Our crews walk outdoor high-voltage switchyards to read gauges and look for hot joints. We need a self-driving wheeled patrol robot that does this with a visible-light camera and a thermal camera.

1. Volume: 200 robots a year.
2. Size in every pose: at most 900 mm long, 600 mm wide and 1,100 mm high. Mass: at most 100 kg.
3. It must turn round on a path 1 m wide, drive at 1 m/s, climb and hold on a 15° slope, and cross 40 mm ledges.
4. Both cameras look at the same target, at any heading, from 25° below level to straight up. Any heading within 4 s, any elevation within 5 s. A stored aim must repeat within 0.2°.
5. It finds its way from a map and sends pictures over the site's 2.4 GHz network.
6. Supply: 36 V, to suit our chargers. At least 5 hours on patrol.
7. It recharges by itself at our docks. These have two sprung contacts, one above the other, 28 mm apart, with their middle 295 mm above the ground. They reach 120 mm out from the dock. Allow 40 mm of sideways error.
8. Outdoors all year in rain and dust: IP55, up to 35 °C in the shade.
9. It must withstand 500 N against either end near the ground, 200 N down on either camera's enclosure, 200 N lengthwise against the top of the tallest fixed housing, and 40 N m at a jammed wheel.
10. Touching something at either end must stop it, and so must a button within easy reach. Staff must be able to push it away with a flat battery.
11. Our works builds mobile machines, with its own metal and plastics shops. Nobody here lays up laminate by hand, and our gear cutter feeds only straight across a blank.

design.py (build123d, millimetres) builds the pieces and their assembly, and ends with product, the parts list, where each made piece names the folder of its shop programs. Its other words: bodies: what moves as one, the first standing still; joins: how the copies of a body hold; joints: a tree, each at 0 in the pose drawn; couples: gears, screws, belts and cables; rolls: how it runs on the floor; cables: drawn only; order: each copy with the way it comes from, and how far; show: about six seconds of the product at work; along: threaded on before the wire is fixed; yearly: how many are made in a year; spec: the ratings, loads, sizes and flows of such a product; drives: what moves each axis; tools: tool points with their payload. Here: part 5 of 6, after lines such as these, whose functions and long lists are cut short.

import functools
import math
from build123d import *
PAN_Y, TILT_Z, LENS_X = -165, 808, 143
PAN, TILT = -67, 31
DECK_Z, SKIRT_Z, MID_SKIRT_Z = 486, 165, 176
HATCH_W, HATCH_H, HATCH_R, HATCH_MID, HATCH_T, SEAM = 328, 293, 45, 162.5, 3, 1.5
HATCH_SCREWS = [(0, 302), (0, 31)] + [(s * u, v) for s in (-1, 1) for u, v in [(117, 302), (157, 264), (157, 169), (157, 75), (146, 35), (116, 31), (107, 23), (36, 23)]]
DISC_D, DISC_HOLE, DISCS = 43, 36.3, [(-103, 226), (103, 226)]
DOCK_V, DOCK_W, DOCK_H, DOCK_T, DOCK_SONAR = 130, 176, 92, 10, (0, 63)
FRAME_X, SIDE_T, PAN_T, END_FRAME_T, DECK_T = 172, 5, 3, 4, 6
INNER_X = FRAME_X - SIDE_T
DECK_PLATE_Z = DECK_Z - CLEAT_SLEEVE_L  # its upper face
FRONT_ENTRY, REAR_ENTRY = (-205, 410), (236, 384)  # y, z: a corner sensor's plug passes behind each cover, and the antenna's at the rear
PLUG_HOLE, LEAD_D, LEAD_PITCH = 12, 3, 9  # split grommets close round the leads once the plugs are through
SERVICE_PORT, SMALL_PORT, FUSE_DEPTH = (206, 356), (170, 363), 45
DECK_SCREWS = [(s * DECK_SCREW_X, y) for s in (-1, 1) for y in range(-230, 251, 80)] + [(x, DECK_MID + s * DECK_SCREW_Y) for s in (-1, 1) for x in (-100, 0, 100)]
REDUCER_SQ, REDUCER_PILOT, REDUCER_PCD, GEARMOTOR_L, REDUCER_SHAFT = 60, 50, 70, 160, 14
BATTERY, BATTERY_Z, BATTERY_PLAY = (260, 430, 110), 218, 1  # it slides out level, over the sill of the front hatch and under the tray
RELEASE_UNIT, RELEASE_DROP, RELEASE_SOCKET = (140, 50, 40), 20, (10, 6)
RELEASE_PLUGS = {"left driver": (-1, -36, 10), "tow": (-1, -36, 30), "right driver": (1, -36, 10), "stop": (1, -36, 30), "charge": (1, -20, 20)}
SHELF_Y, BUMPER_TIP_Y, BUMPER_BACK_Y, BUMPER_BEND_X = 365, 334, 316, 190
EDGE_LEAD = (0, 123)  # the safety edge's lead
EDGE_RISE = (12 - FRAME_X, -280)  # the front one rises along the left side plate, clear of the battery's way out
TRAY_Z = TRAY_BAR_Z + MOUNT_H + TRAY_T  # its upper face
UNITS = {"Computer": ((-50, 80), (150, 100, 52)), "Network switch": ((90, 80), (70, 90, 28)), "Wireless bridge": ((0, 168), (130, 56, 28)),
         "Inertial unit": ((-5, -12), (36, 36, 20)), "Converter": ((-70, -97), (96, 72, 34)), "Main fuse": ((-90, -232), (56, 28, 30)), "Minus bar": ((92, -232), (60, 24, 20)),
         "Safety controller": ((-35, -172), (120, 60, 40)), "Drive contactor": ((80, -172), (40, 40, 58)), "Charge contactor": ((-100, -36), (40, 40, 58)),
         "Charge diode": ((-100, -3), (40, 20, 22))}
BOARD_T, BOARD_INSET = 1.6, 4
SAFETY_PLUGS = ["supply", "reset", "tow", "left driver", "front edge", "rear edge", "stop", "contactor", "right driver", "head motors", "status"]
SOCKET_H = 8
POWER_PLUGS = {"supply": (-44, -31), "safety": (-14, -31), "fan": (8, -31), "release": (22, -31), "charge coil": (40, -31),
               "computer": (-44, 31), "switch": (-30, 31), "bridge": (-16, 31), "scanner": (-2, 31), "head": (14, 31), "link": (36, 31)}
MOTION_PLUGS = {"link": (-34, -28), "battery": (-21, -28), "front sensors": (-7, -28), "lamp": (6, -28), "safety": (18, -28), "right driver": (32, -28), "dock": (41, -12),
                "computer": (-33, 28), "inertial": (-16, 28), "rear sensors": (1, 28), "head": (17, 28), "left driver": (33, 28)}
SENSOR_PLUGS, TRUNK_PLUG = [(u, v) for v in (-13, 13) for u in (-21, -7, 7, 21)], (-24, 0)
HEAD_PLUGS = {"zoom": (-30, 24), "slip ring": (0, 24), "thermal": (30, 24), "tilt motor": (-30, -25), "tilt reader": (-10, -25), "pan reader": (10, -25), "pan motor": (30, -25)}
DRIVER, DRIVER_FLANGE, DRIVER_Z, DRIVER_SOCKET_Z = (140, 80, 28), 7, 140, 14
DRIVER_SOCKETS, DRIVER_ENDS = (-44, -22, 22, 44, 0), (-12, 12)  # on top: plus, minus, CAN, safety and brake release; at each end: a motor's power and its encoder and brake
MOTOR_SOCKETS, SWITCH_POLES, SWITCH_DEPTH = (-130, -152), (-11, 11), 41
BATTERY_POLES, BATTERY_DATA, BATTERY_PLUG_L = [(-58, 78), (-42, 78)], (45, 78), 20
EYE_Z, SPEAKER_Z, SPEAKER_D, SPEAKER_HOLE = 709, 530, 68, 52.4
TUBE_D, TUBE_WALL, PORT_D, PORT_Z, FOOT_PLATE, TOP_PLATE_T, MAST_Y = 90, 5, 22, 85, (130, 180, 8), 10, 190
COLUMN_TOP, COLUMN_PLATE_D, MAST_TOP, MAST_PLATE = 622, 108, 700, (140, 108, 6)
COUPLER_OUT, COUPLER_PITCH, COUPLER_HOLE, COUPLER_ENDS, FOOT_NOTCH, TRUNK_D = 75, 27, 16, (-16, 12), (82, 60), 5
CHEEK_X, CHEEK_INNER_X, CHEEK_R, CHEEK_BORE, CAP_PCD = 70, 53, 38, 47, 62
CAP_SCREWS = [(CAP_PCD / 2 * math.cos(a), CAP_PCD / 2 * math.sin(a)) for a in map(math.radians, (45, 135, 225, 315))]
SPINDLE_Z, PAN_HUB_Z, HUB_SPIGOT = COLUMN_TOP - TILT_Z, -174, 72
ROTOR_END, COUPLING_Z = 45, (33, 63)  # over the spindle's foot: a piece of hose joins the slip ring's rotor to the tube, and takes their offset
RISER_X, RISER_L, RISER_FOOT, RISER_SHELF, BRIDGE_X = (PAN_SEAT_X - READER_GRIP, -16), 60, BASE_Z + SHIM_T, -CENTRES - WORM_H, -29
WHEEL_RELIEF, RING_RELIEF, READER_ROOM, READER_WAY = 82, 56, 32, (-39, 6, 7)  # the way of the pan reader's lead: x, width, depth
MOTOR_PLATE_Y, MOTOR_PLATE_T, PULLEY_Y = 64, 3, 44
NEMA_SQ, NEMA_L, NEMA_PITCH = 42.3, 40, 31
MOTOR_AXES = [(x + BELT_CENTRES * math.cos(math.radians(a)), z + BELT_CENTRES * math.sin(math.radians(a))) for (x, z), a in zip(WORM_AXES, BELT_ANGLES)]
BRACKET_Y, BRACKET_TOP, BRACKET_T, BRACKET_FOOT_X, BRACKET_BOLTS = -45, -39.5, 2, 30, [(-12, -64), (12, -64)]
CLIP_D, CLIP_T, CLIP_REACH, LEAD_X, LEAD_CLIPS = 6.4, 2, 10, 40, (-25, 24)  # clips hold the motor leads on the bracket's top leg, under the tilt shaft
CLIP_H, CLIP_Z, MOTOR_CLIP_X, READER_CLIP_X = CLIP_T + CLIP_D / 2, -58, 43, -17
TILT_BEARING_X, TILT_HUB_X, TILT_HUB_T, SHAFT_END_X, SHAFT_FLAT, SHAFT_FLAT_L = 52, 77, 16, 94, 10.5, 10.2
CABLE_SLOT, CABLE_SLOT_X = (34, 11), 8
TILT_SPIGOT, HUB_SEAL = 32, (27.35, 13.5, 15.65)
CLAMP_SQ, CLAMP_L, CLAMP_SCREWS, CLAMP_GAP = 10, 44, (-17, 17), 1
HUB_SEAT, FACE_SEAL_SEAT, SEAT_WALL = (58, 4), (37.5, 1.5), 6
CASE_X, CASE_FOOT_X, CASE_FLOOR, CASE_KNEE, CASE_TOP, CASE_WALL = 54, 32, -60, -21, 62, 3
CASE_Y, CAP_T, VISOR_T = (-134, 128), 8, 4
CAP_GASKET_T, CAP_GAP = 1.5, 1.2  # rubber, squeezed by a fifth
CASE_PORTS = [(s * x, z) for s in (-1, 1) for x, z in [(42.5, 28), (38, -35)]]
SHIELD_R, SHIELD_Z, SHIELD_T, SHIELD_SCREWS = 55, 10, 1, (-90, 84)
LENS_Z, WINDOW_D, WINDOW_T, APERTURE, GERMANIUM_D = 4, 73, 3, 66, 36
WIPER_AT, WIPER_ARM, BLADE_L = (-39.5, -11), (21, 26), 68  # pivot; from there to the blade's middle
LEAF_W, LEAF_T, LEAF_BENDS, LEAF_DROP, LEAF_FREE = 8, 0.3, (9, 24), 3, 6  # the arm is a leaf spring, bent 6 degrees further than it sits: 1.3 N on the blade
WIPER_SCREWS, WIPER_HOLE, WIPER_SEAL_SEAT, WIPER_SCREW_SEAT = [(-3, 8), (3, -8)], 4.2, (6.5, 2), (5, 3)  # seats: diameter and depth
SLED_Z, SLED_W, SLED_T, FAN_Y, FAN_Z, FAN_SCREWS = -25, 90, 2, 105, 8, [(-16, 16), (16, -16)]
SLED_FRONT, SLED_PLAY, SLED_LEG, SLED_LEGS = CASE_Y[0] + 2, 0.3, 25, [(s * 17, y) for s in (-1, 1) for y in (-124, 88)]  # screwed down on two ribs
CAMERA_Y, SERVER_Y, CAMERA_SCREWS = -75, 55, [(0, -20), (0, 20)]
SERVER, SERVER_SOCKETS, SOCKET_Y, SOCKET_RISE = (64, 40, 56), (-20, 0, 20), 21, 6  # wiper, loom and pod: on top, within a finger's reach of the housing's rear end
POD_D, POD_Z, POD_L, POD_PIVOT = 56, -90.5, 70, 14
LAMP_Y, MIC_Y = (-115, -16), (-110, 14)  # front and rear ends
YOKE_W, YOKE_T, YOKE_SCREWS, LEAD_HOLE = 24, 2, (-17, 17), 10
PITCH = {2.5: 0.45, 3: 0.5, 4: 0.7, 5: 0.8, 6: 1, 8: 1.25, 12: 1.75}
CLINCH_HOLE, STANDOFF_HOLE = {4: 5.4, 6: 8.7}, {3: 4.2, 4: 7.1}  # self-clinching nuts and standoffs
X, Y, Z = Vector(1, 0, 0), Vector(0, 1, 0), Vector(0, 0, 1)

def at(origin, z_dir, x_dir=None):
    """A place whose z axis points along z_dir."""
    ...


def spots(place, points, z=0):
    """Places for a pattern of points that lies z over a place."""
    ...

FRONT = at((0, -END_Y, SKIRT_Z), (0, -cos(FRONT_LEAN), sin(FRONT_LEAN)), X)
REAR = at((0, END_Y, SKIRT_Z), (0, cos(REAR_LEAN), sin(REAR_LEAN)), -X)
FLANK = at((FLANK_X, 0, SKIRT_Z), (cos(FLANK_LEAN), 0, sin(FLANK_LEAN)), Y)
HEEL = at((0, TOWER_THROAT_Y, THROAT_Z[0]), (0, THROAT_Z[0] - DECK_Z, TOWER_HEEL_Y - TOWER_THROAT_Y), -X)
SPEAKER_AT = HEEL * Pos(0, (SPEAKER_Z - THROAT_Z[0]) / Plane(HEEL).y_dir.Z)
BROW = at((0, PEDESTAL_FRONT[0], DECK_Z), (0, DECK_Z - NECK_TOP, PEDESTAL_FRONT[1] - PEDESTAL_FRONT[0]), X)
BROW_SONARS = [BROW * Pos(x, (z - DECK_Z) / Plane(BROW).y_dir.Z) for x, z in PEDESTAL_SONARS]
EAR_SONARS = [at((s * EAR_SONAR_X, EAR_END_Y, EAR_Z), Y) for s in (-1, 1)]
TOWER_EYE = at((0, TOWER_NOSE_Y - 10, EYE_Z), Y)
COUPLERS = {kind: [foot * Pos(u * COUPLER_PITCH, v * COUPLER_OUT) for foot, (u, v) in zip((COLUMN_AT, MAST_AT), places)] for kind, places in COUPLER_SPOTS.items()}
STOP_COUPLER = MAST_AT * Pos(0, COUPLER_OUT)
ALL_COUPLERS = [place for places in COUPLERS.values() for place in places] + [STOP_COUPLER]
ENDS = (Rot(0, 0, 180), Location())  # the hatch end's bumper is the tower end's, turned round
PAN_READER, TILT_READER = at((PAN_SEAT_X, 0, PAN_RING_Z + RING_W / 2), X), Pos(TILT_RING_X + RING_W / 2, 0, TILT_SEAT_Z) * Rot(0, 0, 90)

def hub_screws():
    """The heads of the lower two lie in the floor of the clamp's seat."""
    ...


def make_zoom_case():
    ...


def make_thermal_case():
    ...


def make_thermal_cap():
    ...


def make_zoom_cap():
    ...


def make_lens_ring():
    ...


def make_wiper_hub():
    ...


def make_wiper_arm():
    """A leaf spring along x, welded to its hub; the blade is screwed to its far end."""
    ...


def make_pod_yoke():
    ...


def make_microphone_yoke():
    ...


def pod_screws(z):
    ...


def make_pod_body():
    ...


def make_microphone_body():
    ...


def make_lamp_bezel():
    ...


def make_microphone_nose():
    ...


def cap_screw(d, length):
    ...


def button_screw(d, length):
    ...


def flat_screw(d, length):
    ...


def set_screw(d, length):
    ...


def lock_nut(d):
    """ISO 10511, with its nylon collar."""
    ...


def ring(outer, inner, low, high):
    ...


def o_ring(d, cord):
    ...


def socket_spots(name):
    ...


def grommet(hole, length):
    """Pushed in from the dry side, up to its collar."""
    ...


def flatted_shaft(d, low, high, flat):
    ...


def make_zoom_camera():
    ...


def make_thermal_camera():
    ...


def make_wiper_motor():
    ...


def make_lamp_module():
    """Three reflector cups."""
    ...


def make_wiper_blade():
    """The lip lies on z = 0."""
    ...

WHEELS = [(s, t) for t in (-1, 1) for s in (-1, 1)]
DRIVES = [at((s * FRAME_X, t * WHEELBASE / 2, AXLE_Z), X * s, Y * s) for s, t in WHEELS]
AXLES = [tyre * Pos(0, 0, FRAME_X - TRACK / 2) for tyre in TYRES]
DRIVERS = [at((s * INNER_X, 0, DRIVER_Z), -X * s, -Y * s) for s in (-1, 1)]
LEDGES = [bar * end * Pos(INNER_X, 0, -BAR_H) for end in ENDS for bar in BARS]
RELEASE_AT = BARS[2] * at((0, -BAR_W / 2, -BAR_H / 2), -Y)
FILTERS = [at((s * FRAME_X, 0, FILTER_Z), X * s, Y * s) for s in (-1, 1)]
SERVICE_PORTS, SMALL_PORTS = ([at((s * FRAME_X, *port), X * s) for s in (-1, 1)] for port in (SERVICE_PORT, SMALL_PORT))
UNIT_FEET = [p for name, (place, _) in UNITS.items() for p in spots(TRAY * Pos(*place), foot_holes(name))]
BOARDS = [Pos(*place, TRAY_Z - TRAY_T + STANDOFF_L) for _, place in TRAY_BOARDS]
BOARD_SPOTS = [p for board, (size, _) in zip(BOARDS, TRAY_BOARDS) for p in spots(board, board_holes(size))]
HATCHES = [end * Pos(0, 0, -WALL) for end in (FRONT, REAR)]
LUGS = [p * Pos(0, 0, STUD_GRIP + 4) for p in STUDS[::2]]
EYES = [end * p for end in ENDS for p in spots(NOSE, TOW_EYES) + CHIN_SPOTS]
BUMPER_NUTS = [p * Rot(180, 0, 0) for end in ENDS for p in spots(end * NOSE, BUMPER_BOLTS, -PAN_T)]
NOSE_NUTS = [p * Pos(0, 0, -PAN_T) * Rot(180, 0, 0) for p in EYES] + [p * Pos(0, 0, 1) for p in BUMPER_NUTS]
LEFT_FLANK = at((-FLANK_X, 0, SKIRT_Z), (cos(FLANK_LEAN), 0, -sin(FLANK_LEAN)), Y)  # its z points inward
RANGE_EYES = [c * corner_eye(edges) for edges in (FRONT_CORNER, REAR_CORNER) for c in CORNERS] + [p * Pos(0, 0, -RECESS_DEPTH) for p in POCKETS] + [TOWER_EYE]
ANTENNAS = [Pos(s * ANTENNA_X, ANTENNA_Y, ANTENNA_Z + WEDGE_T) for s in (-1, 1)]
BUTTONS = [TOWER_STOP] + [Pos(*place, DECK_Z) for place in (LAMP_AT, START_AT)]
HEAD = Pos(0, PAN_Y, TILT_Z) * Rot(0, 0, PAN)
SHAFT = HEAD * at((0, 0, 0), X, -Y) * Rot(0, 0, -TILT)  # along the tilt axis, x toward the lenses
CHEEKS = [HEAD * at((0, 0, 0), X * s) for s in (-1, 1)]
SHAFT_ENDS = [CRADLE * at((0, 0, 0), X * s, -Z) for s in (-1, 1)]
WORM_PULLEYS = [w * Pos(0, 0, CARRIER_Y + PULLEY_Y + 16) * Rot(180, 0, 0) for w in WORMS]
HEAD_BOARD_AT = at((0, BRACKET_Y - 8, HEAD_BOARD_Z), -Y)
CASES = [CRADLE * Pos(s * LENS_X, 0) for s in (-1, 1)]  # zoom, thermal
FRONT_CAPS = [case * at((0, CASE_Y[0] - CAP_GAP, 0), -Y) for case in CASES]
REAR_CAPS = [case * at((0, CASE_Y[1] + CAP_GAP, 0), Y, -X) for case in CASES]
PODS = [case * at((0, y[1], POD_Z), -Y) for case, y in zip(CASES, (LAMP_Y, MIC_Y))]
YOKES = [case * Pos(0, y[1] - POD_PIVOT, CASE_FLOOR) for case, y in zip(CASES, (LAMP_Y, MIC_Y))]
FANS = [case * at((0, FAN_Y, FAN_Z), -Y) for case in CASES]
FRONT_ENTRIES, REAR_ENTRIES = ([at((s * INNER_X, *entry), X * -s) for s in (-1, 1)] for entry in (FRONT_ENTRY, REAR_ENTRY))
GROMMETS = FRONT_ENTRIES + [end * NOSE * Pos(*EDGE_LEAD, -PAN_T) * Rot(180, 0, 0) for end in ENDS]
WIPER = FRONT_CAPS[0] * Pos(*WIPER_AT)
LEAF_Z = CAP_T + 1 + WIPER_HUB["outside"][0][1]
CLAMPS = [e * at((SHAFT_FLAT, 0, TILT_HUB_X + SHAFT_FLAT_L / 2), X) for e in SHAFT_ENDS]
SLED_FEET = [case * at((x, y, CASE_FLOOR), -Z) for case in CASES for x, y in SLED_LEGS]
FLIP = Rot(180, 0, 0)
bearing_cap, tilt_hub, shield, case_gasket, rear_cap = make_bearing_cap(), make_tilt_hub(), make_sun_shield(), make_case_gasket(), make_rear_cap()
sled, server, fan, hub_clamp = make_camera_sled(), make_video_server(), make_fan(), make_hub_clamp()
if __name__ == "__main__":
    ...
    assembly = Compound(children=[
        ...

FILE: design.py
        *[p * flat_screw(4, 16) for c in CHEEKS for p in spots(c, CAP_SCREWS, CHEEK_X + 6)],  # Bearing cap screw
        *[e * Pos(0, 0, TILT_HUB_X) * tilt_hub for e in SHAFT_ENDS],  # Tilt hub
        *[c * hub_clamp for c in CLAMPS],  # Hub clamp
        *[c * Pos(x, 0, CLAMP_SQ) * cap_screw(5, 20) for c in CLAMPS for x in CLAMP_SCREWS],  # Clamp screw
        *[e * Pos(0, 0, TILT_HUB_X) * p * flat_screw(4, 25) for e in SHAFT_ENDS for p in hub_screws()[0]],  # Tilt hub screw
        *[e * Pos(0, 0, TILT_HUB_X) * p * flat_screw(4, 12) for e in SHAFT_ENDS for p in hub_screws()[1]],  # Lower hub screw
        *[e * Pos(0, 0, TILT_HUB_X + TILT_HUB_T + FACE_SEAL_SEAT[1] / 2) * o_ring(TILT_SPIGOT, 2) for e in SHAFT_ENDS],  # Hub face seal
        CASES[0] * make_zoom_case(),  # Zoom housing-1
        CASES[1] * make_thermal_case(),  # Thermal housing-1
        *[c * turn * Pos(0, 0, SHIELD_Z) * shield for c, turn in zip(CASES, (Location(), Pos(0, sum(CASE_Y)) * Rot(0, 0, 180)))],  # Sun shield
        *[c * Pos(0, y, SHIELD_Z + SHIELD_R + SHIELD_T) * button_screw(3, 8) for c in CASES for y in SHIELD_SCREWS],  # Shield screw
        *[c * Pos(0, 0, -CAP_GAP) * case_gasket for c in FRONT_CAPS + REAR_CAPS],  # Housing gasket
        FRONT_CAPS[0] * make_zoom_cap(),  # Zoom cap-1
        FRONT_CAPS[1] * make_thermal_cap(),  # Thermal cap-1
        *[c * rear_cap for c in REAR_CAPS],  # Rear cap
        *[p * flat_screw(4, 20) for c in FRONT_CAPS + REAR_CAPS for p in spots(c, CASE_PORTS, CAP_T)],  # End cap screw
        FRONT_CAPS[0] * Pos(0, LENS_Z, CAP_T) * ring(WINDOW_D - 0.6, 0, -WINDOW_T, 0),  # Zoom window-1

        FRONT_CAPS[1] * Pos(0, LENS_Z, CAP_T - WINDOW_T) * make_lens_ring(),  # Lens ring-1
        FRONT_CAPS[1] * Pos(0, LENS_Z, CAP_T) * ring(GERMANIUM_D - 0.4, 0, 1 - WINDOW_T, 0),  # Germanium window-1
        *[c * sled for c in CASES],  # Camera sled
        *[p * Pos(0, 0, CASE_FLOOR - SLED_Z) * ring(STANDOFF_HOLE[4], 4, 0, SLED_LEG) for p in SLED_FEET],  # Sled leg
        *[p * flat_screw(4, 20) for p in SLED_FEET],  # Sled screw
        CASES[0] * Pos(0, CAMERA_Y, SLED_Z) * make_zoom_camera(),  # Zoom camera-1
        CASES[1] * Pos(0, CAMERA_Y, SLED_Z) * make_thermal_camera(),  # Thermal camera-1
        *[c * Pos(0, SERVER_Y, SLED_Z) * server for c in CASES],  # Video server
        *[p * FLIP * button_screw(3, 6) for c in CASES for y in (CAMERA_Y, SERVER_Y) for p in spots(c * Pos(0, y), CAMERA_SCREWS, SLED_Z - SLED_T)],  # Camera screw
        *[f * fan for f in FANS],  # Fan
        *[p * cap_screw(3, 16) for f in FANS for p in spots(f, FAN_SCREWS, 10)],  # Fan screw
        *[p * FLIP * lock_nut(3) for f in FANS for p in spots(f, FAN_SCREWS, -SLED_T)],  # Fan nut
        WIPER * make_wiper_motor(),  # Wiper motor-1
        WIPER * flatted_shaft(4, -9.9, 20, 10),  # Wiper shaft-1
        WIPER * Pos(0, 0, 1) * o_ring(4, 1.5),  # Wiper seal-1
        *[p * cap_screw(2.5, 8) for p in spots(WIPER, WIPER_SCREWS, CAP_T - WIPER_SCREW_SEAT[1])],  # Wiper screw
        WIPER * Pos(0, 0, CAP_T + 1) * make_wiper_hub(),  # Wiper hub-1
        WIPER * at((5.5, 0, CAP_T + 5), X) * set_screw(3, 4),  # Wiper set screw-1
        WIPER * at((0, 0, LEAF_Z), Z, Vector(*WIPER_ARM).normalized()) * make_wiper_arm(),  # Wiper arm-1
        WIPER * Pos(*WIPER_ARM, CAP_T - 0.2) * make_wiper_blade(),  # Wiper blade-1
        WIPER * Pos(*WIPER_ARM, LEAF_Z - LEAF_DROP + LEAF_T) * button_screw(3, 4),  # Blade screw-1
        YOKES[0] * make_pod_yoke(),  # Pod yoke-1
        YOKES[1] * make_microphone_yoke(),  # Microphone yoke-1
        *[y * Pos(x, 0, -YOKE_T) * FLIP * button_screw(4, 8) for y in YOKES for x in YOKE_SCREWS],  # Yoke screw
        *[y * Pos(0, 0, 2 * CASE_WALL) * grommet(LEAD_HOLE, 14) for y in YOKES],  # Pod grommet
        PODS[0] * make_pod_body(),  # Pod body-1
        PODS[1] * make_microphone_body(),  # Microphone body-1
        *[p * at((s * (POD_D / 2 + YOKE_T), 0, POD_PIVOT), X * s) * button_screw(5, 10) for p in PODS for s in (-1, 1)],  # Pod pivot
        PODS[0] * Pos(0, 0, POD_L - 10) * make_lamp_bezel(),  # Lamp bezel-1
        PODS[1] * Pos(0, 0, POD_L - 10) * make_microphone_nose(),  # Microphone nose-1
        *[p * s * button_screw(3, 8) for p in PODS for s in pod_screws(POD_L - 5)],  # Pod screw
        PODS[0] * Pos(0, 0, LAMP_Y[1] - LAMP_Y[0] - 4) * ring(47.8, 0, 0, 3),  # Lamp glass-1
        PODS[0] * Pos(0, 0, LAMP_Y[1] - LAMP_Y[0] - 5) * make_lamp_module(),  # Lamp module-1
        PODS[1] * Pos(0, 0, MIC_Y[1] - MIC_Y[0] - 1) * ring(16, 0, -20, 0),  # Microphone-1
    ])


# ================================================================ product
WHITE, BEIGE, BLACK = "#ecebe4 paint", "#c4c3b4 paint", "black paint"
SHEET, BAR, NYLON = "aluminium 5052-H32", "aluminium 6061-T6", "PA12"


def made(material, finish, *names, **more):
    return {name: {"folder": name.lower().replace(" ", "_"), "material": material, "finish": finish, **more} for name in names}


def standard(sold_as, *names):
    return {name: {"bought": sold_as, "finish": "stainless steel"} for name in names}


def bought(name, sold_as, material, finish, grams, threads=(), **more):
    return {name: {"bought": sold_as, "material": material, "finish": finish, "grams": grams, "threads": list(threads), **more}}


def thread(d, start, end, male=False, pitch=None):
    return {"male": male, "d": d, "pitch": pitch or PITCH[d], "from": list(start), "to": list(end)}


def tapped(d, points, depth):
    return [thread(d, (u, v, 0), (u, v, depth)) for u, v in points]


BLOCKS = [f"{kind} block-{n}" for kind, n in zip(["Seam", "Seam", "Flare", "Seam"] * 2 + ["Seam"] * 4, (1, 2, 1, 3, 4, 5, 2, 6, 7, 8, 9, 10))]  # in the order of their screws
POD_BODIES = ["Pod body-1", "Microphone body-1"]
FLANK_RINGS = [f"{kind} ring {side}-1" for kind in ("Service", "Wing") for side in ("left", "right")]


def run(name, count, group=0):
    """The copies of a piece; with a group, the next count of them."""
    return [f"{name}-{group * count + k + 1}" for k in range(count)]


def ones(*names, k=0):
    return [f"{name}-{k + 1}" for name in names]


def way(place, direction=Z):
    return (place * Pos(direction)).position - place.position


def put(copies, direction=None, travel=0, **more):
    step = {"put": [copies] if isinstance(copies, str) else copies, **more}
    return step if direction is None else {**step, "from": direction, "travel": travel}


def each(copies, places, travel, sign=1):
    """One step for each copy, along its own axis."""
    return [put(copy, way(place) * sign, travel) for copy, place in zip(copies, places)]


def group(name, *steps):
    return {"group": name, "steps": list(steps)}


def bearing(name, k):
    return ones(f"{name} bearing inner", f"{name} bearing outer", k=k)


def cable(d, colour, route, body="frame", place=Location()):
    """A cable along a route of corners, bent at a little over three diameters; body may name one body for each corner."""
    points = [(place * Pos(Vector(p))).position for p in route]
    bodies = [body] * len(points) if isinstance(body, str) else body
    ways = [(b - a).normalized() for a, b in zip(points, points[1:])]
    through = [[bodies[0], points[0], ways[0]]]
    for corner, owner, coming, going in zip(points[1:], bodies[1:], ways, ways[1:]):
        reach = 3.3 * d * math.tan(math.radians(coming.get_angle(going)) / 2)
        through += [[owner, corner - coming * reach, coming], [owner, corner + going * reach, going]]
    return {"d": d, "finish": f"{colour} rubber", "through": through + [[bodies[-1], points[-1], ways[-1]]]}


def socket(name, k):
    place, size = UNITS[name]
    return Vector(*place, TRAY_Z + size[2] + SOCKET_H) + Vector(*socket_spots(name)[k])


def power(plug):
    return (BOARDS[0] * Pos(*POWER_PLUGS[plug], BOARD_T)).position


def motion(plug):
    return (BOARDS[1] * Pos(*MOTION_PLUGS[plug], BOARD_T)).position


def safety(plug):
    return socket("Safety controller", SAFETY_PLUGS.index(plug))


def sensor_plug(board, k):
    return (BOARDS[2 + board] * Pos(*SENSOR_PLUGS[k], BOARD_T)).position


def driver_socket(side, k):
    return (DRIVERS[side] * Pos(DRIVER_SOCKETS[k], DRIVER[1] / 2 + 6, DRIVER_SOCKET_Z)).position


def release(plug):
    side, v, out = RELEASE_PLUGS[plug]
    return (RELEASE_AT * Pos(side * (RELEASE_UNIT[0] / 2 + RELEASE_SOCKET[1]), v, out)).position


def coupling(kind, post, end):
    """The lower or upper end of a coupler at the column, post 0, or at the mast."""
    return COUPLERS[kind][post].position + Z * COUPLER_ENDS[end]


def rise(point, z):
    return [Vector(point), Vector(point.X, point.Y, z)]


def drop(point, z):
    return rise(point, z)[::-1]


def hop(d, colour, start, end, z):
    return cable(d, colour, rise(start, z) + drop(end, z))


def behind(place, *depths):
    return [(place * Pos(0, 0, -depth)).position for depth in depths]


def beside(point, x):
    return [point, Vector(x, point.Y, point.Z)]


def power_cables():
    pole = lambda k, y, z: [(BATTERY_POLES[k][0], v, w) for v, w in ((-BATTERY[1] / 2 - BATTERY_PLUG_L, BATTERY_Z + BATTERY_POLES[k][1]), (y, BATTERY_Z + BATTERY_POLES[k][1]), (y, z))]
    from_lug = lambda k, z: [(LUGS[k] * Pos(x, 0, w)).position for x, w in ((13.7, 2.8), (36, 2.8), (36, 42))] + [(-6 - 8 * k, 262, z)]
    from_switch = lambda k, z: [*behind(SERVICE_PORTS[1] * Pos(SWITCH_POLES[k], 0), SWITCH_DEPTH, 70), (FRAME_X - 70, SERVICE_PORT[0] + SWITCH_POLES[k], z)]
    from_charger = lambda x, z: [*behind(SERVICE_PORTS[0] * Pos(x, 0), 32, 60), (60 - FRAME_X, SERVICE_PORT[0] + x, z)]
    from_fuse = lambda x, z: [*behind(SMALL_PORTS[1] * Pos(x, 0), FUSE_DEPTH, 62), (FRAME_X - 62, SMALL_PORT[0] + x, z)]
    cables = [cable(6, "red", pole(0, -275, 424) + drop(socket("Main fuse", 0), 424)),
              cable(6, "black", pole(1, -266, 414) + drop(socket("Minus bar", 0), 414)),
              cable(6, "red", from_switch(0, 457) + drop(socket("Main fuse", 1), 457)),
              cable(6, "red", from_switch(1, 450) + drop(socket("Drive contactor", 0), 450)),
              hop(5, "red", socket("Drive contactor", 0), socket("Converter", 0), 446),
              hop(5, "black", socket("Minus bar", 3), socket("Converter", 1), 436),
              cable(5, "red", from_lug(1, 446) + drop(socket("Charge contactor", 0), 446)),
              cable(5, "black", from_lug(0, 463) + drop(socket("Minus bar", 4), 463)),
              hop(4, "red", socket("Charge contactor", 1), socket("Charge diode", 0), 442),
              cable(4, "red", from_fuse(-3, 442) + drop(socket("Charge diode", 1), 442)),
              cable(4, "red", from_fuse(3, 453) + drop(socket("Drive contactor", 0), 453)),
              cable(4, "red", from_charger(-4, 436) + drop(socket("Charge diode", 0), 436)),
              cable(4, "black", from_charger(4, 467) + drop(socket("Minus bar", 4), 467)),
              hop(5, "grey", socket("Converter", 2), power("supply"), 424),
              hop(3, "grey", power("charge coil"), socket("Charge contactor", 2), 440),
              cable(3, "grey", [*behind(FILTERS[1] * Pos(10, 0), 0, 12), (FRAME_X - 12, 10, 404)] + drop(power("fan"), 404)),
              cable(3, "grey", beside(release("charge"), 140) + [(140, release("charge").Y, 398)] + drop(power("release"), 398)),
              hop(4, "grey", power("computer"), socket("Computer", 0), 438),
              hop(4, "grey", power("switch"), socket("Network switch", 0), 414),
              hop(4, "grey", power("bridge"), socket("Wireless bridge", 1), 428),
              hop(4, "grey", power("link"), motion("link"), 392)]
    for side in range(2):
        cables += [hop(5, "red", socket("Drive contactor", 1), driver_socket(side, 3 * side), 461),
                   hop(5, "black", socket("Minus bar", 1 + side), driver_socket(side, 1 + side), 455)]
    for drive, (s, t) in zip(DRIVES, WHEELS):
        for along, d, colour, z, v in zip(MOTOR_SOCKETS, (7, 5), ("orange", "green"), (183, 191), DRIVER_ENDS):
            x, level = s * (INNER_X - DRIVER_SOCKET_Z), DRIVER_Z + v
            cables.append(cable(d, colour, rise((drive * Pos(0, REDUCER_SQ / 2, along)).position, z) + [(s * 70, t * 125, z), (x, t * 110, level), (x, t * (DRIVER[0] / 2 - 9), level)]))
    return cables


def safety_cables():
    data = lambda x, z: [(BATTERY_DATA[0] + x, v, w) for v, w in ((-BATTERY[1] / 2 - BATTERY_PLUG_L, BATTERY_Z + BATTERY_DATA[1]), (-260, BATTERY_Z + BATTERY_DATA[1]), (-260, z))]
    return [hop(4, "grey", power("safety"), safety("supply"), 430),
            cable(4, "yellow", behind(BUTTONS[0], 45) + rise(*behind(BUTTONS[0], 60), 540) + drop(STOP_COUPLER.position + Z * COUPLER_ENDS[1], 540)),
            hop(4, "yellow", STOP_COUPLER.position + Vector(-2, 0, COUPLER_ENDS[0]), safety("stop"), 444),
            cable(3, "yellow", behind(BUTTONS[2] * Pos(2.5, 0), 32, 50) + drop(safety("reset"), DECK_Z - 50)),
            cable(3, "grey", data(-2.5, 441) + behind(BUTTONS[2] * Pos(-2.5, 0), 45, 32)),
            cable(3, "purple", data(2.5, 420) + drop(motion("battery"), 420)),
            cable(3, "yellow", [(0, -SHELF_Y, EDGE_LEAD[1]), (0, -312, EDGE_LEAD[1]), (*EDGE_RISE, EDGE_LEAD[1]), (*EDGE_RISE, 433), (-24, EDGE_RISE[1], 433)] + drop(safety("front edge"), 433)),
            cable(3, "yellow", [(0, SHELF_Y, EDGE_LEAD[1]), (0, 280, EDGE_LEAD[1]), (-24, 256, 433)] + drop(safety("rear edge"), 433)),
            cable(3, "yellow", [*behind(SMALL_PORTS[0], 32, 48), (48 - FRAME_X, SMALL_PORT[0], 433)] + drop(safety("tow"), 433)),
            cable(3, "yellow", beside(release("tow"), -146) + [(-146, release("tow").Y, 226), (-146, SMALL_PORT[0], 226), (-146, SMALL_PORT[0], SMALL_PORT[1] - 6.5)]),
            cable(3, "yellow", beside(release("stop"), 146) + [(146, release("stop").Y, 446)] + drop(STOP_COUPLER.position + Vector(2, 0, COUPLER_ENDS[0]), 446)),
            *[cable(3, "yellow", beside(release(plug), s * 140) + [(s * 140, -160, release(plug).Z), (s * 138, -95, 206)] + drop(driver_socket(side, 4), 206))
              for side, (s, plug) in enumerate(((-1, "left driver"), (1, "right driver")))],
            hop(4, "yellow", safety("contactor"), socket("Drive contactor", 2), 443),
            *[hop(4, "yellow", safety(plug), driver_socket(side, 3 - 3 * side), 448) for side, plug in enumerate(("left driver", "right driver"))],
            hop(3, "yellow", coupling("Power", 0, 0) + X * 3, safety("head motors"), 444),
            hop(3, "purple", safety("status"), motion("safety"), 423),
            hop(2, "red", socket("Charge contactor", 0), motion("dock"), 438)]


def signal_cables():
    front, rear = (lambda k, z: drop(sensor_plug(0, k), z)), (lambda k, z: drop(sensor_plug(1, k), z))
    port_z, loop_z, low, half = DECK_PLATE_Z + FOOT_PLATE[2] + PORT_Z, DECK_Z + 16, 444, LEAD_PITCH / 2
    # Each cover's leads hang in a loop, so that their one plug is put on while the cover is held a hand's width off
    strands = [Vector(s, t, s * t) * 1.6 for s in (-1, 1) for t in (-1, 1)]
    tower_loop = lambda k: [strands[k] + p for p in [(-46, 242, loop_z), (-76, 246, loop_z), (-76, 244, 546)]] + [p + strands[k] for p in drop(coupling("Sensor", 1, 1) - Z * strands[k].Z, 546)]
    cables = [hop(5, "blue", socket("Computer", 1), socket("Network switch", 1), 440),
              hop(5, "blue", socket("Network switch", 2), socket("Wireless bridge", 2), 418),
              hop(3, "purple", socket("Computer", 2), motion("computer"), 434),
              hop(3, "purple", socket("Inertial unit", 0), motion("inertial"), 402),
              *[hop(4, "purple", motion(plug), driver_socket(side, 2 - side), 443) for side, plug in enumerate(("left driver", "right driver"))],
              *[cable(1.5, colour, behind(BUTTONS[1] * Pos(x, 0), 32, 54) + drop(motion("lamp") + X * x, DECK_Z - 54)) for x, colour in ((-1, "red"), (1, "black"))],
              *[hop(4, "grey", (board * Pos(*TRUNK_PLUG, BOARD_T)).position, motion(plug), 431) for board, plug in zip(BOARDS[2:], ("front sensors", "rear sensors"))],
              cable(3, "grey", behind(RANGE_EYES[4], 20, 36) + [(0, -268, 392)] + front(1, 392)),
              cable(3, "grey", behind(HATCHES[1] * Pos(*DOCK_SONAR, HATCH_T), 20, 60) + [(4, 272, 392)] + rear(6, 392)),
              cable(3, "grey", behind(TOWER_EYE, 20, 38) + [(-20, 256, 680), (-44, 241, 630)] + tower_loop(2)),
              cable(3, "grey", [(SPEAKER_AT * Pos(SPEAKER_HOLE / 2 - 0.8, 0, -12)).position, (-44, 244, 526)] + tower_loop(3)),
              *[cable(TRUNK_D, colour, [(x, MAST_Y, MAST_TOP - 10), (x, MAST_Y + y, port_z), (56, MAST_Y + y, port_z)] + drop(coupling(kind, 1, 1), port_z))
                for kind, colour, x, y in (("Power", "grey", -12, half), ("Network", "blue", 12, -half))],
              *[cable(TRUNK_D, colour, [(x, PAN_Y, COLUMN_TOP - 12), (x, PAN_Y, port_z), (x, PAN_Y - 57, port_z)] + drop(coupling(kind, 0, 1), port_z))
                for kind, colour, x in (("Power", "grey", -half), ("Network", "blue", half))],
              # From the couplers' lower ends to the tray
              hop(5, "grey", coupling("Power", 1, 0), power("scanner"), low),
              hop(4, "grey", coupling("Power", 0, 0) - X * 2, power("head"), low),
              hop(3, "grey", coupling("Power", 0, 0) + Y * 3.5, motion("head"), low),
              *[hop(5, "blue", coupling("Network", post, 0), socket("Network switch", 4 - post), low) for post in range(2)],
              *[hop(3, "grey", coupling("Sensor", 0, 0) + X * s * 1.6, sensor_plug(0, k), low) for s, k in ((-1, 5), (1, 6))],
              *[hop(3, "grey", coupling("Sensor", 1, 0) + Vector(strand.X, strand.Y), end, low)
                for strand, end in zip(strands, (sensor_plug(1, 1), sensor_plug(1, 5), sensor_plug(1, 2), socket("Computer", 3)))]]
    for k, s in enumerate((-1, 1)):
        disc_at, (entry_y, entry_z) = HATCHES[0] * Pos(*DISCS[k], HATCH_T), REAR_ENTRY
        cables += [cable(3, "grey", behind(disc_at, 22, 38) + [(s * 40, -272, 404)] + front(3 * k, 404)),
                   cable(3, "grey", behind(RANGE_EYES[k], 20, 36) + [(s * x, *FRONT_ENTRY) for x in (200, 140)] + front(4 + 3 * k, FRONT_ENTRY[1])),
                   cable(3, "grey", behind(BROW_SONARS[k], 18, 32) + [(s * 68, -262, loop_z), (s * 42, -266, loop_z), (s * 42, -264, 546)] + drop(coupling("Sensor", 0, 1) + X * s * 1.6, 546)),
                   cable(3, "grey", behind(RANGE_EYES[6 - k], 20, 36) + [(s * 70, 232, 400)] + rear(4 + 3 * k, 400)),
                   cable(3, "grey", behind(RANGE_EYES[2 + k], 20, 45) + [(s * x, entry_y + half, entry_z) for x in (203, 140)] + [(s * 100, entry_y - 14, 394)] + rear(3 * k, 394)),
                   cable(3, "grey", behind(EAR_SONARS[k], 18, 32) + [(s * 87, 214, 716), (s * 87, 218, 680), (s * 62, 243, 655), (-49, 236 + 3 * k, 635)] + tower_loop(k)),
                   cable(3, "black", behind(ANTENNAS[k], 18, 32) + [(s * x, entry_y - half, entry_z) for x in (200, 140)] + [(s * 110, 180, 412)] + drop(socket("Wireless bridge", 3 * k), 412))]
    return cables


def head_cables():
    """All that is plugged in before the hood comes down lies inside its mouth, and what ends on the base runs under the tilt shaft."""
    plug = lambda name, out=0, up=0: (HEAD_BOARD_AT * Pos(*HEAD_PLUGS[name], BOARD_T) * Pos(0, up, out)).position
    cables = [cable(4, colour, [(x, 0, SPINDLE_Z + ROTOR_END), (x, 0, -22), plug("slip ring", 2.5, 21) + X * x, plug("slip ring", 2.5) + X * x], "pan", HEAD) for x, colour in ((-2.2, "grey"), (2.2, "blue"))]
    (pan_x, pan_z), (tilt_x, _) = MOTOR_AXES
    level, behind_plate, outlet_y = BRACKET_TOP + CLIP_H, MOTOR_PLATE_Y + MOTOR_PLATE_T + CLIP_H, 88
    to_clips = lambda name, x: [plug(name), plug(name, 15), (x, plug(name, 15).Y, -27), (x, -42, level)]
    cables += [cable(3, "black", to_clips("tilt motor", LEAD_X - 1.5) + [(LEAD_X - 1.5, outlet_y, level), (tilt_x + NEMA_SQ / 2, outlet_y, level)], "pan", HEAD),
               cable(3, "black", to_clips("pan motor", LEAD_X + 1.5) + [(LEAD_X + 1.5, 40, level), (MOTOR_CLIP_X, behind_plate, level), (MOTOR_CLIP_X, behind_plate, CLIP_Z - 10),
                                                                        (MOTOR_CLIP_X, outlet_y, pan_z), (pan_x + NEMA_SQ / 2, outlet_y, pan_z)], "pan", HEAD)]
    way_x, way_z, tilt_reader_x = READER_WAY[0], RISER_SHELF - READER_WAY[2] + 1.5, TILT_READER.position.X
    cables += [cable(2, "green", [plug("pan reader"), plug("pan reader", 12), (-12, -66, -29), *[(x, BRACKET_Y + CLIP_H, z) for x, z in ((READER_CLIP_X, -29), (READER_CLIP_X, way_z), (way_x, way_z))], (way_x, -10, way_z)], "pan", HEAD),
               cable(2, "green", [plug("tilt reader"), plug("tilt reader", 12), (tilt_reader_x, -66, -25), (tilt_reader_x, -10, -25)], "pan", HEAD)]
    tilted = lambda *p: (Rot(-TILT, 0, 0) * Pos(*p)).position
    on_server = lambda k: [(SERVER_SOCKETS[k], SERVER_Y + SOCKET_Y, z) for z in (40, SLED_Z + SERVER[1] + SOCKET_RISE)]
    for k, (s, name, loop_y, loop_z) in enumerate(((-1, "zoom", -57, 57), (1, "thermal", -68, 50))):
        # 180 mm and more from board to shaft: enough to plug a loom in with the hood held 100 mm up, and for the whole tilt
        loop = [plug(name, 2.5), plug(name, 2.5, 33), (s * 32, loop_y, loop_z), (CABLE_SLOT_X - s * 12, loop_y, loop_z)]
        inside = [tilted(CABLE_SLOT_X - s * 12, -52, s * 2.5), tilted(CABLE_SLOT_X + s * 4, 0, s * 2.5), tilted(s * LENS_X, 0, 0), tilted(s * LENS_X, 12, 40), *[tilted(s * LENS_X, y, z) for _, y, z in on_server(1)]]
        cables.append(cable(5, "black", loop + inside, ["pan"] * 4 + ["tilt"] * 6, HEAD))
        front, pod_y = SERVER_Y - SERVER[2] / 2, (LAMP_Y, MIC_Y)[k][1] - POD_PIVOT
        pod_end = (LAMP_Y[0] + 27, MIC_Y[0] + 21)[k]
        # The pod's lead runs under the sled and the wiper's above it, to the open rear end, and back over the fan
        cables += [cable(4, "grey", [(s * 12, front, 8), (s * 12, CAMERA_Y + (35, 30)[k], 8)], "tilt", CASES[k]),
                   cable(2, "red", [(0, SERVER_Y + SERVER[2] / 2, 8), (0, FAN_Y - 9, 8)], "tilt", CASES[k]),
                   cable(3, "grey", [(0, pod_end, POD_Z + 4), (0, pod_y - 22, POD_Z + 12), (0, pod_y, POD_Z + 12), (0, pod_y, -38), (0, 120, -38), (30, 120, -10), (30, 120, 40)] + on_server(2), "tilt", CASES[k])]
    wiper_x, wiper_z = WIPER_AT
    return cables + [cable(3, "grey", [(wiper_x, CASE_Y[0] - CAP_GAP + 62, wiper_z), (wiper_x, 120, wiper_z), (-30, 120, 40)] + on_server(0), "tilt", CASES[0])]


def drive_steps(k):
    out = way(DRIVES[k])
    return [group(f"axle {k + 1}", put(f"Axle-{k + 1}"), put(bearing("Axle", 2 * k), out, 90), put(f"Axle spacer-{k + 1}", out, 80), put(bearing("Axle", 2 * k + 1), out, 70)),
            group(f"gear motor {k + 1}", put(ones("Gear motor", "Gear motor shaft", k=k)), put(f"Motor key-{k + 1}", way(AXLES[k], X), 50)),
            group(f"drive {k + 1}", put(f"Axle housing-{k + 1}"), put(f"@axle {k + 1}", -out, 100), put(f"Axle circlip-{k + 1}", -out, 20), put(f"Axle seal-{k + 1}", out, 60),
                  put(f"Seal sleeve-{k + 1}", out, 60), put(f"@gear motor {k + 1}", -out, 40), put(run("Reducer bolt", 4, k), out, 110)),
            put(f"@drive {k + 1}", out, 180), put(run("Housing bolt", 4, k), out, 110), put(f"Wheel key-{k + 1}", way(AXLES[k], X), 60),
            put(ones("Wheel", "Tyre", k=k), out, 90), put(f"Axle nut-{k + 1}", out, 40)]


def base_steps():
    steps = [put("Belly pan-1"), put("Drain valve-1", Z, 100)]
    for k, s in enumerate((-1, 1)):
        steps += [group(f"side {k + 1}", put(f"Side plate-{k + 1}"), put(run("Housing nut", 4, k) + run("Housing nut", 4, k + 2) + run("Ledge", 4, k), X * -s, 20)), put(f"@side {k + 1}", X * s, 30)]
    steps.append(put("Deck flange-1", Z, 30))
    for k, end in enumerate((FRONT, REAR)):
        steps += [group(f"end {k + 1}", put(f"End frame-{k + 1}"), put(run("Hatch standoff", len(HATCH_SCREWS), k), -way(end), 15)), put(f"@end {k + 1}", way(end), 60)]
    seals = [ones("Bonded seal", "Bonded seal lip", k=k) for k in range(len(NOSE_NUTS))]
    inward = lambda place: [way(place) * 18, Vector(-0.3 * place.position.X, math.copysign(280, -place.position.Y)), Z * 400]
    for k, end in enumerate(ENDS):
        steps += [put(f"Bumper beam-{k + 1}", way(end, Y), 60), *[put(run(name, 2, k), way(end, Y), 50) for name in ("Bumper sleeve", "Bumper washer", "Bumper bolt")]]
    steps += [*each(seals, EYES, 50), *each(run("Eye bolt", len(EYES)), EYES, 50), *[put(seal, path=inward(place)) for seal, place in zip(seals[len(EYES):], BUMPER_NUTS)],
              *[put(copy, path=inward(place)) for copy, place in zip(run("Bumper nut", len(NOSE_NUTS)), NOSE_NUTS)], put("Safety edge-1", -Y, 60), put("Safety edge-2", Y, 60),
              *each(run("Grommet", 2, 1), GROMMETS[2:], 15)]
    for k in range(4):
        steps += drive_steps(k)
    return steps + [
        *[step for k, s in enumerate((-1, 1)) for step in (put(f"Motor driver-{k + 1}", path=[X * -s * 40, Z * 400]), put(run("Driver screw", 4, k), path=[X * -s * 40, Z * 400]),
                                                           put(("Outlet filter-1", "Filter fan-1")[k], X * s, 40), put(run("Filter screw", 4, k), X * s, 100))],
        group("front rail bar", put("Tray bar-3"), put("Release unit-1", -Y, 20), put(run("Release screw", 2), -Y, 60)), put("@front rail bar", path=[Z * 70, Y * 90, Z * 280]), put("Tray bar-4", Z, 300),
        group("rear tray bar", put("Tray bar-2"), put(run("Battery foam", 2), -Z, 20)), put("Tray bar-1", Z, 200), put("@rear tray bar", Z, 200),
        put(run("Tray bar screw", len(LEDGES)), Z, 300), put(run("Battery rail", 2), path=[Z * 10, -Y * 540]), put(run("Rail screw", 4), Z, 300), put(run("Tray mount", 4), Z, 200),
        put("Main switch-1", path=[-X * 60, Z * 150]), put("Service nut-2", X, 40), put("Charger socket-1", -X, 40), put("Service nut-1", path=[X * 35, Z * 150]),
        *each(ones("Tow switch", "Charge fuse"), SMALL_PORTS, 50), *[put(f"Small port nut-{k + 1}", path=[way(port) * -50, Z * 150]) for k, port in enumerate(SMALL_PORTS)],
        group("tray", put("Tray-1"), put(run("Tray standoff", len(BOARD_SPOTS)) + run("Unit nut", len(UNIT_FEET)), -Z, 20),
              put(ones("Power board", "Motion board") + run("Sensor board", 2), Z, 20), put(run("Board screw", len(BOARD_SPOTS)), Z, 20), put(ones(*UNITS), Z, 40), put(run("Unit screw", len(UNIT_FEET)), Z, 80)),
        put("@tray", path=[Z * 14, -Y * 620]), put(run("Tray nut", 4), Z, 180),
        # The whole harness is plugged on to the tray now, from above. Its free ends meet couplers, buttons and sensors at their own backs, by the hatches and flank covers.
        group("deck", put("Deck plate-1"), put("Deck cord-1", -Z, 10), put([copy for kind in COUPLERS for copy in run(f"{kind} coupler", 2)] + ["Stop coupler-1"], Z, 30), put(run("Coupler nut", len(ALL_COUPLERS)), -Z, 20)),
        put("@deck", Z, 40), put(run("Deck screw", len(DECK_SCREWS)), Z, 40), put(["Deck gasket-1", *run("Deck pad", 4)], Z, 10), *each(run("Hatch gasket", 2), (FRONT, REAR), 100)]


def shell_steps():
    flanks = (-way(LEFT_FLANK), way(FLANK))
    rings = list(zip(FLANK_RINGS, flanks * 2))
    return [*[group(f"ring {k + 1}", put(ring), put(run("Service insert", 6, k), flank, 15)) for k, (ring, flank) in enumerate(rings)],
            group("shell", put("Body shell-1"), *[put(f"@ring {k + 1}", path=[flank * -130, -Z * 340]) for k, (_, flank) in enumerate(rings)],
                  put(run("Front corner", 2), -Y, 120), put(run("Rear corner", 2), Y, 140), *each(run("Range sensor", 4), RANGE_EYES, 35),
                  put(run("Antenna wedge", 2), Z, 100), put(run("Antenna socket", 2), Z, 120), put(run("Antenna backing", 2), -Z, 250), put(run("Antenna nut", 2), -Z, 250), put(run("Antenna screw", 8), Z, 120),
                  put(ones("Status lamp", "Start button"), Z, 50), put(run("Button nut", 2), -Z, 340)),
            put("@shell", Z, 340), put(run("Cleat sleeve", 8), Z, 40), put(run("Cleat", 4), Z, 40), put(run("Cleat bolt", 8), Z, 50),
            # The shell's leads are fed in through the open flank covers; then their grommets are closed round them, from the hatches
            *[put(copy, path=[way(entry) * 45, Y * math.copysign(200, entry.position.Y)]) for copy, entry in zip(run("Grommet", 2) + run("Port grommet", 2), FRONT_ENTRIES + REAR_ENTRIES)],
            *[step for k, cover in enumerate(run("Service cover", 2) + run("Wing cover", 2)) for step in (put(cover, flanks[k % 2], 30), put(run("Service screw", 6, k), flanks[k % 2], 40))]]

def tower_steps():
    return [group("mast", put("Foot plate-1"), put("Mast tube-1", Z, 20), put("Mast plate-1", Z, 20), put("Laser scanner-1", Z, 30), put(run("Scanner bolt", 4), -Z, 30),
                  put("Post grommet-1", X, 20)),
            put("@mast", Z, 50), put(run("Foot bolt", 4), Z, 30),  # the scanner's two leads are plugged on to the deck in the open
            group("tower rear", put("Tower rear-1"), put("Slot liner-1", -Y, 140), put(BLOCKS[:8], -Y, 30), put(run("Seam insert", 8), -Y, 20), put(run("Sonar probe", 2), Y, 80), put("Range sensor-8", Y, 40),
                  put(ones("Speaker", "Speaker bezel"), way(HEEL), 60), put("Name plate-1", Y, 30), put(run("Name plate screw", 4), Y, 30)),
            put("Tower front-1", Z, 400),
            # The stop button's lead passes its hole and its nut, and is plugged on to the deck before the rear half closes the tower
            put(ones("Stop button", "Stop head"), way(BUTTONS[0]), 60), put("Stop nut-1", path=[way(BUTTONS[0]) * -43, Y * 200]),
            put("@tower rear", Y, 130), put(run("Seam screw", 8), -Y, 180),
            put(["Lip screw-5", "Lip screw-6"], -X, 30), put(["Lip screw-7", "Lip screw-8"], X, 30)]


def housing_steps(k):
    name, lens, up, out = ("Zoom", "Thermal")[k], way(FRONT_CAPS[k]), way(CASES[k]), way(SHAFT_ENDS[k])
    window = [put("Zoom window-1", lens, 40), put("Wiper seal-1", -lens, 10), put(ones("Wiper motor", "Wiper shaft"), -lens, 30), put(run("Wiper screw", 2), lens, 40)] if k == 0 else [
        put("Lens ring-1", lens, 40), put("Germanium window-1", lens, 40)]
    front = [put("Lamp bezel-1"), put("Lamp module-1", lens, 40), put("Lamp glass-1", lens, 10)] if k == 0 else [put("Microphone nose-1"), put("Microphone-1", lens, 30)]
    return [group(f"sled {k + 1}", put(f"Camera sled-{k + 1}"), put(run("Sled leg", 4, k), up, 70), put(f"Fan-{k + 1}", up, 60), put(run("Fan screw", 2, k), lens, 30), put(run("Fan nut", 2, k), -lens, 15),
                  put([f"{name} camera-1", f"Video server-{k + 1}"], up, 70), put(run("Camera screw", 4, k), -up, 40)),
            group(f"front cap {k + 1}", put(f"{name} cap-1"), *window),
            group(f"pod front {k + 1}", *front),
            group(f"pod {k + 1}", put(POD_BODIES[k]), put(f"@pod front {k + 1}", lens, 20), *each(run("Pod screw", 2, k), [PODS[k] * s for s in pod_screws(0)], 15)),
            group(f"hub {k + 1}", put(f"Tilt hub-{k + 1}"), put(f"Housing seal-{k + 1}", out, 15), put(f"Hub face seal-{k + 1}", out, 15)),
            group(f"housing {k + 1}", put(f"{name} housing-1"), put(f"@hub {k + 1}", -out, 15), put(run("Tilt hub screw", 2, k) + run("Lower hub screw", 2, k), -out, 30),
                  put(f"Sun shield-{k + 1}", up, 70), put(run("Shield screw", 2, k), up, 15), put(("Pod yoke-1", "Microphone yoke-1")[k], -up, 10), put(run("Yoke screw", 2, k), -up, 60),
                  put(f"@pod {k + 1}", -up, 50), *each(run("Pod pivot", 2, k), [CASES[k] * at((0, 0, 0), X * s) for s in (-1, 1)], 45),
                  # The pod's plug has passed the floor, and its split grommet is closed round the lead in the empty housing
                  put(f"Pod grommet-{k + 1}", path=[up * 20, lens * 200]), put(f"Housing gasket-{k + 1}", lens, 10), put(f"@front cap {k + 1}", lens, 80), put(run("End cap screw", 4, k), lens, 60),
                  # The leads of pod and wiper hang out of the rear end while the sled slides in, and are then plugged on to the server's top
                  put(f"@sled {k + 1}", -lens, 280), put(run("Sled screw", 4, k), -up, 70)),
            put(f"@housing {k + 1}", out, 30), put(f"Hub clamp-{k + 1}", path=[-up * 40, lens * 200]), put(run("Clamp screw", 2, k), path=[-up * 40, lens * 200]),
            # The loom that hangs from the shaft is plugged into the video server through the open rear end
            put(f"Housing gasket-{k + 3}", -lens, 10), put(f"Rear cap-{k + 1}", -lens, 10), put(run("End cap screw", 4, k + 2), -lens, 45)]


def head_steps():
    right, rear = way(HEAD, X), way(HEAD, Y)
    steps = [group("pan hub", put("Pan hub-1"), put(bearing("Pan", 1), -Z, 80), put("Pan spacer-1", -Z, 60), put(bearing("Pan", 0), -Z, 40), put("Pan circlip-1", -Z, 25), put("Pan seal-1", -Z, 20)),
             group("column", put("Foot plate-2"), put("Column tube-1", Z, 20), put("Column plate-1", Z, 20))]
    for k in range(2):
        steps += [group(f"worm {k + 1}", put(f"Worm carrier-{k + 1}"), put(f"Worm-{k + 1}", rear, 100), put(bearing("Worm", 2 * k), -rear, 20), put(f"Worm shim-{k + 1}", rear, 40), put(bearing("Worm", 2 * k + 1), rear, 40),
                        put(f"Retainer-{2 * k + 1}", -rear, 10), put(run("Retainer screw", 2, 2 * k), -rear, 15), put(f"Retainer-{2 * k + 2}", rear, 30), put(run("Retainer screw", 2, 2 * k + 1), rear, 35),
                        put(f"Worm pulley-{k + 1}", rear, 25), put(f"Worm set screw-{k + 1}", way(WORM_PULLEYS[k], X), 30))]
        steps += [group(f"motor {k + 1}", put(("Motor plate-1", "Tilt motor plate-1")[k]), *[put("Clip nut-4", -rear, 10)] * k, put(ones("Stepper", "Stepper shaft", k=k), rear, 40), put(run("Stepper screw", 4, k), -rear, 35),
                        put(f"Motor pulley-{k + 1}", -rear, 25), put(f"Motor set screw-{k + 1}", Z, 12))]
    steps += [group("riser", put("Riser-1"), put(run("Carrier dowel", 2, 2), Z, 40), put("Encoder reader-1", -Z, 50), put(run("Reader screw", 2), -right, 30),
                    put("Encoder reader-2", Z, 10), put(run("Reader screw", 2, 1), -Z, 80)),
              group("bracket", put("Board bracket-1"), put(run("Head standoff", 4), rear, 15), put(run("Clip nut", 2), -Z, 20), put("Clip nut-3", -rear, 15),
                    put(run("Lead clip", 2), Z, 10), put(run("Clip screw", 2), Z, 15), put("Lead clip-3", rear, 90), put("Clip screw-3", rear, 90)),
              group("tilt shaft", put("Tilt shaft-1"), put("Tilt key-1", way(SHAFT, X), 20), put("Tilt encoder ring-1", right, 130), put("Tilt shim-1", right, 60)),
              group("hood", put("Head hood-1"), put("Tilt wheel-1", path=[right * 12, -Z * 160]), put("@tilt shaft", right, 180), put("Wheel set screw-1", way(SHAFT, Y), 120),
                    put("Stop pin-1", -right, 30), put("Breather-1", right, 15), put(bearing("Tilt", 0), -right, 60), put(bearing("Tilt", 1), right, 60),
                    *[step for k, s in enumerate((-1, 1)) for step in (put(f"Bearing cap-{k + 1}", right * s, 40), put(run("Bearing cap screw", 4, k), right * s, 40), put(f"Tilt seal-{k + 1}", right * s, 35))],
                    put("Cover gasket-1", rear, 10), put("Head cover-1", rear, 10), put(run("Head cover screw", 4), rear, 15))]
    return steps + [
        group("slip ring", put(ones("Slip ring", "Slip ring rotor")), put("Slip ring coupling-1", Z, 20)),
        group("head", put("Pan spindle-1"), put("@slip ring", -Z, 80), put(run("Slip ring screw", 3), -Z, 25), put("@pan hub", Z, 130), put("Head base-1", Z, 70),
              put(run("Hub bolt", 4), -Z, 100), put(run("Base dowel", 2), Z, 70), put("Pan key-1", X, 25), put("Pan wheel-1", Z, 65), put("Pan encoder ring-1", Z, 30), put("Spindle nut-1", Z, 20),
              put("Slip ring tube-1", Z, 110), put("@worm 1", right, 50), put(run("Carrier dowel", 4), Z, 60),
              put(run("Carrier washer", 2), path=[Z * 3, right * 2, Z * 60]), put(run("Carrier screw", 2), Z, 60),
              put("Riser shim-1", Z, 80), put("@riser", Z, 80), put("@worm 2", Z, 50), put(run("Carrier washer", 2, 1), path=[Z * 3, right * -2, Z * 60]), put(run("Riser screw", 2), Z, 100),
              put("@motor 1", rear, 80), put("@motor 2", rear, 80),
              # Each belt passes the 4 mm between pulleys and plate while its motor is slid 3 mm toward the worm; then the motor is drawn back and screwed down
              put(run("Belt", 2), in_place="wound"), put(run("Motor plate washer", 4), Z, 100), put(run("Motor plate screw", 4), Z, 100), put("Lead clip-4", rear, 60), put("Clip screw-4", rear, 60),
              put("@bracket", path=[Z * 8, -rear * 100]), put(run("Bracket screw", 2), Z, 100), put("Head board-1", -rear, 40), put(run("Board screw", 4, 4), -rear, 40),
              # The leads of motors and readers are pressed into their clips. Both looms are fed into the tilt shaft's slot by their round 10 mm plugs, and reach the head board while the hood is held over it.
              put("@hood", Z, 110), put(run("Base bolt", 4), -Z, 110), put("@column", -Z, 30), put(run("Spindle bolt", 4), -Z, 170), put("Post grommet-2", -Y, 20)),
        put("@head", Z, 420), put(run("Foot bolt", 4, 1), Z, 30),  # its two leads are plugged on to the deck in the open
        group("pedestal front", put("Pedestal front-1"), put(BLOCKS[8:], Y, 30), put(run("Seam insert", 4, 2), Y, 20), put(run("Sonar probe", 2, 1), way(BROW), 40)),
        put("Pedestal rear-1", path=[Y * 150, Z * 20, Y * 380]), put("@pedestal front", -Y, 200), put(run("Seam screw", 4, 2), Y, 300),
        put(run("Lip screw", 2), -X, 20), put(run("Lip screw", 2, 1), X, 20), *tower_steps(), *housing_steps(0), *housing_steps(1),
        group("wiper", put("Wiper hub-1"), put("Wiper arm-1", way(WIPER), 10)), put("@wiper", way(WIPER), 40), put("Wiper set screw-1", way(WIPER, X), 20),
        put("Wiper blade-1", way(WIPER, X), 20), put("Blade screw-1", way(WIPER), 30)]


def closing_steps():
    front, rear = way(FRONT), way(REAR)
    return [group("front hatch", put("Front hatch-1"), put(run("Sonar disc", 2), front, 30), put("Sensor pocket-1", -front, 30), put("Range sensor-5", -front, 20)),
            *[group(f"strip {k + 1}", put(f"Charging strip-{k + 1}"), put(run("Strip stud", 2, k), -rear, 25)) for k in range(2)],
            group("rear hatch", put("Rear hatch-1"), put(["Sensor pocket-2", "Sensor pocket-3"], -rear, 20), put(["Range sensor-6", "Range sensor-7"], -rear, 20), put("Dock sonar-1", rear, 30),
                  put("Dock insulator-1", rear, 30), put("Dock frame-1", rear, 20), put(run("Dock screw", 4), -rear, 50), put("@strip 1", rear, 30), put("@strip 2", rear, 30),
                  *[put(run(name, count), -rear, 50) for name, count in (("Strip washer", 4), ("Strip nut", 4), ("Ring lug", 2), ("Lug nut", 2))]),
            put("Battery-1", -Y, 600), put(run("Battery screw", 2), -Y, 160),  # through the front hatch, as when it is changed
            put("@front hatch", front, 120), put(run("Hatch screw", len(HATCH_SCREWS)), front, 30), put("@rear hatch", rear, 120), put(run("Hatch screw", len(HATCH_SCREWS), 1), rear, 30),
            *[put(ones("Antenna base", "Antenna rod", k=k), Z, 20) for k in range(2)]]


def joined(kind, copy, *others):
    return [[other, copy, kind] for other in others]


def paired(kind, copies, others):
    return [[a, b, kind] for a, b in zip(copies, others)]


def hinge(name, on, place, direction=Z, **more):
    return {"name": name, "type": "hinge", "on": on, "moves": name, "at": place.position, "axis": way(place, direction), **more}


WHEEL_NAMES = ["front left wheel", "front right wheel", "rear left wheel", "rear right wheel"]  # as seen from the hatch end
GEAR_MOTOR = "brushless planetary gear motor 36 V 200 W, 36:1, 83 rpm, 18 N m, 60 mm flange, with 1000-line encoder and 24 V spring brake of 0.4 N m"
WHEEL_UNIT = "10 inch drive wheel, cast aluminium rim with 20 mm keyed bore, pneumatic tyre 254 x 80 with inner tube"
STEPPER = "NEMA stepper motor 17, 42 x 40, D shaft 5, 0.42 N m, 1.7 A"
WIPER_MOTOR = "planetary gear motor 22 mm, 24 V, 90 rpm, 0.25 N m, with absolute angle sensor on its 20 mm output shaft"
SLIP_RING = "capsule slip ring 22 mm, 18 circuits, 2 A, with 100 Mbit Ethernet"
STOP = "emergency stop button 22 mm, 35 mm head, twist release, 3 NC, sealed all round to IP65, with moulded lead and M12 plug"
ANTENNA = "glass-fibre rod antenna 2.4 GHz, 8 dBi, N plug"
N_SOCKET = "N-type bulkhead socket 50 ohm with nut"
PAN_BEARING = "ball bearing 6007-2RS, 35 x 62 x 14"
BONDED_SEAL = "bonded seal M6, 6.7 x 11 x 1, nitrile, 400 bar"
SPEAKER = "waterproof loudspeaker 8 ohm 5 W with bezel"

product = {
    "name": "Substation inspection robot",
    "yearly": 200,
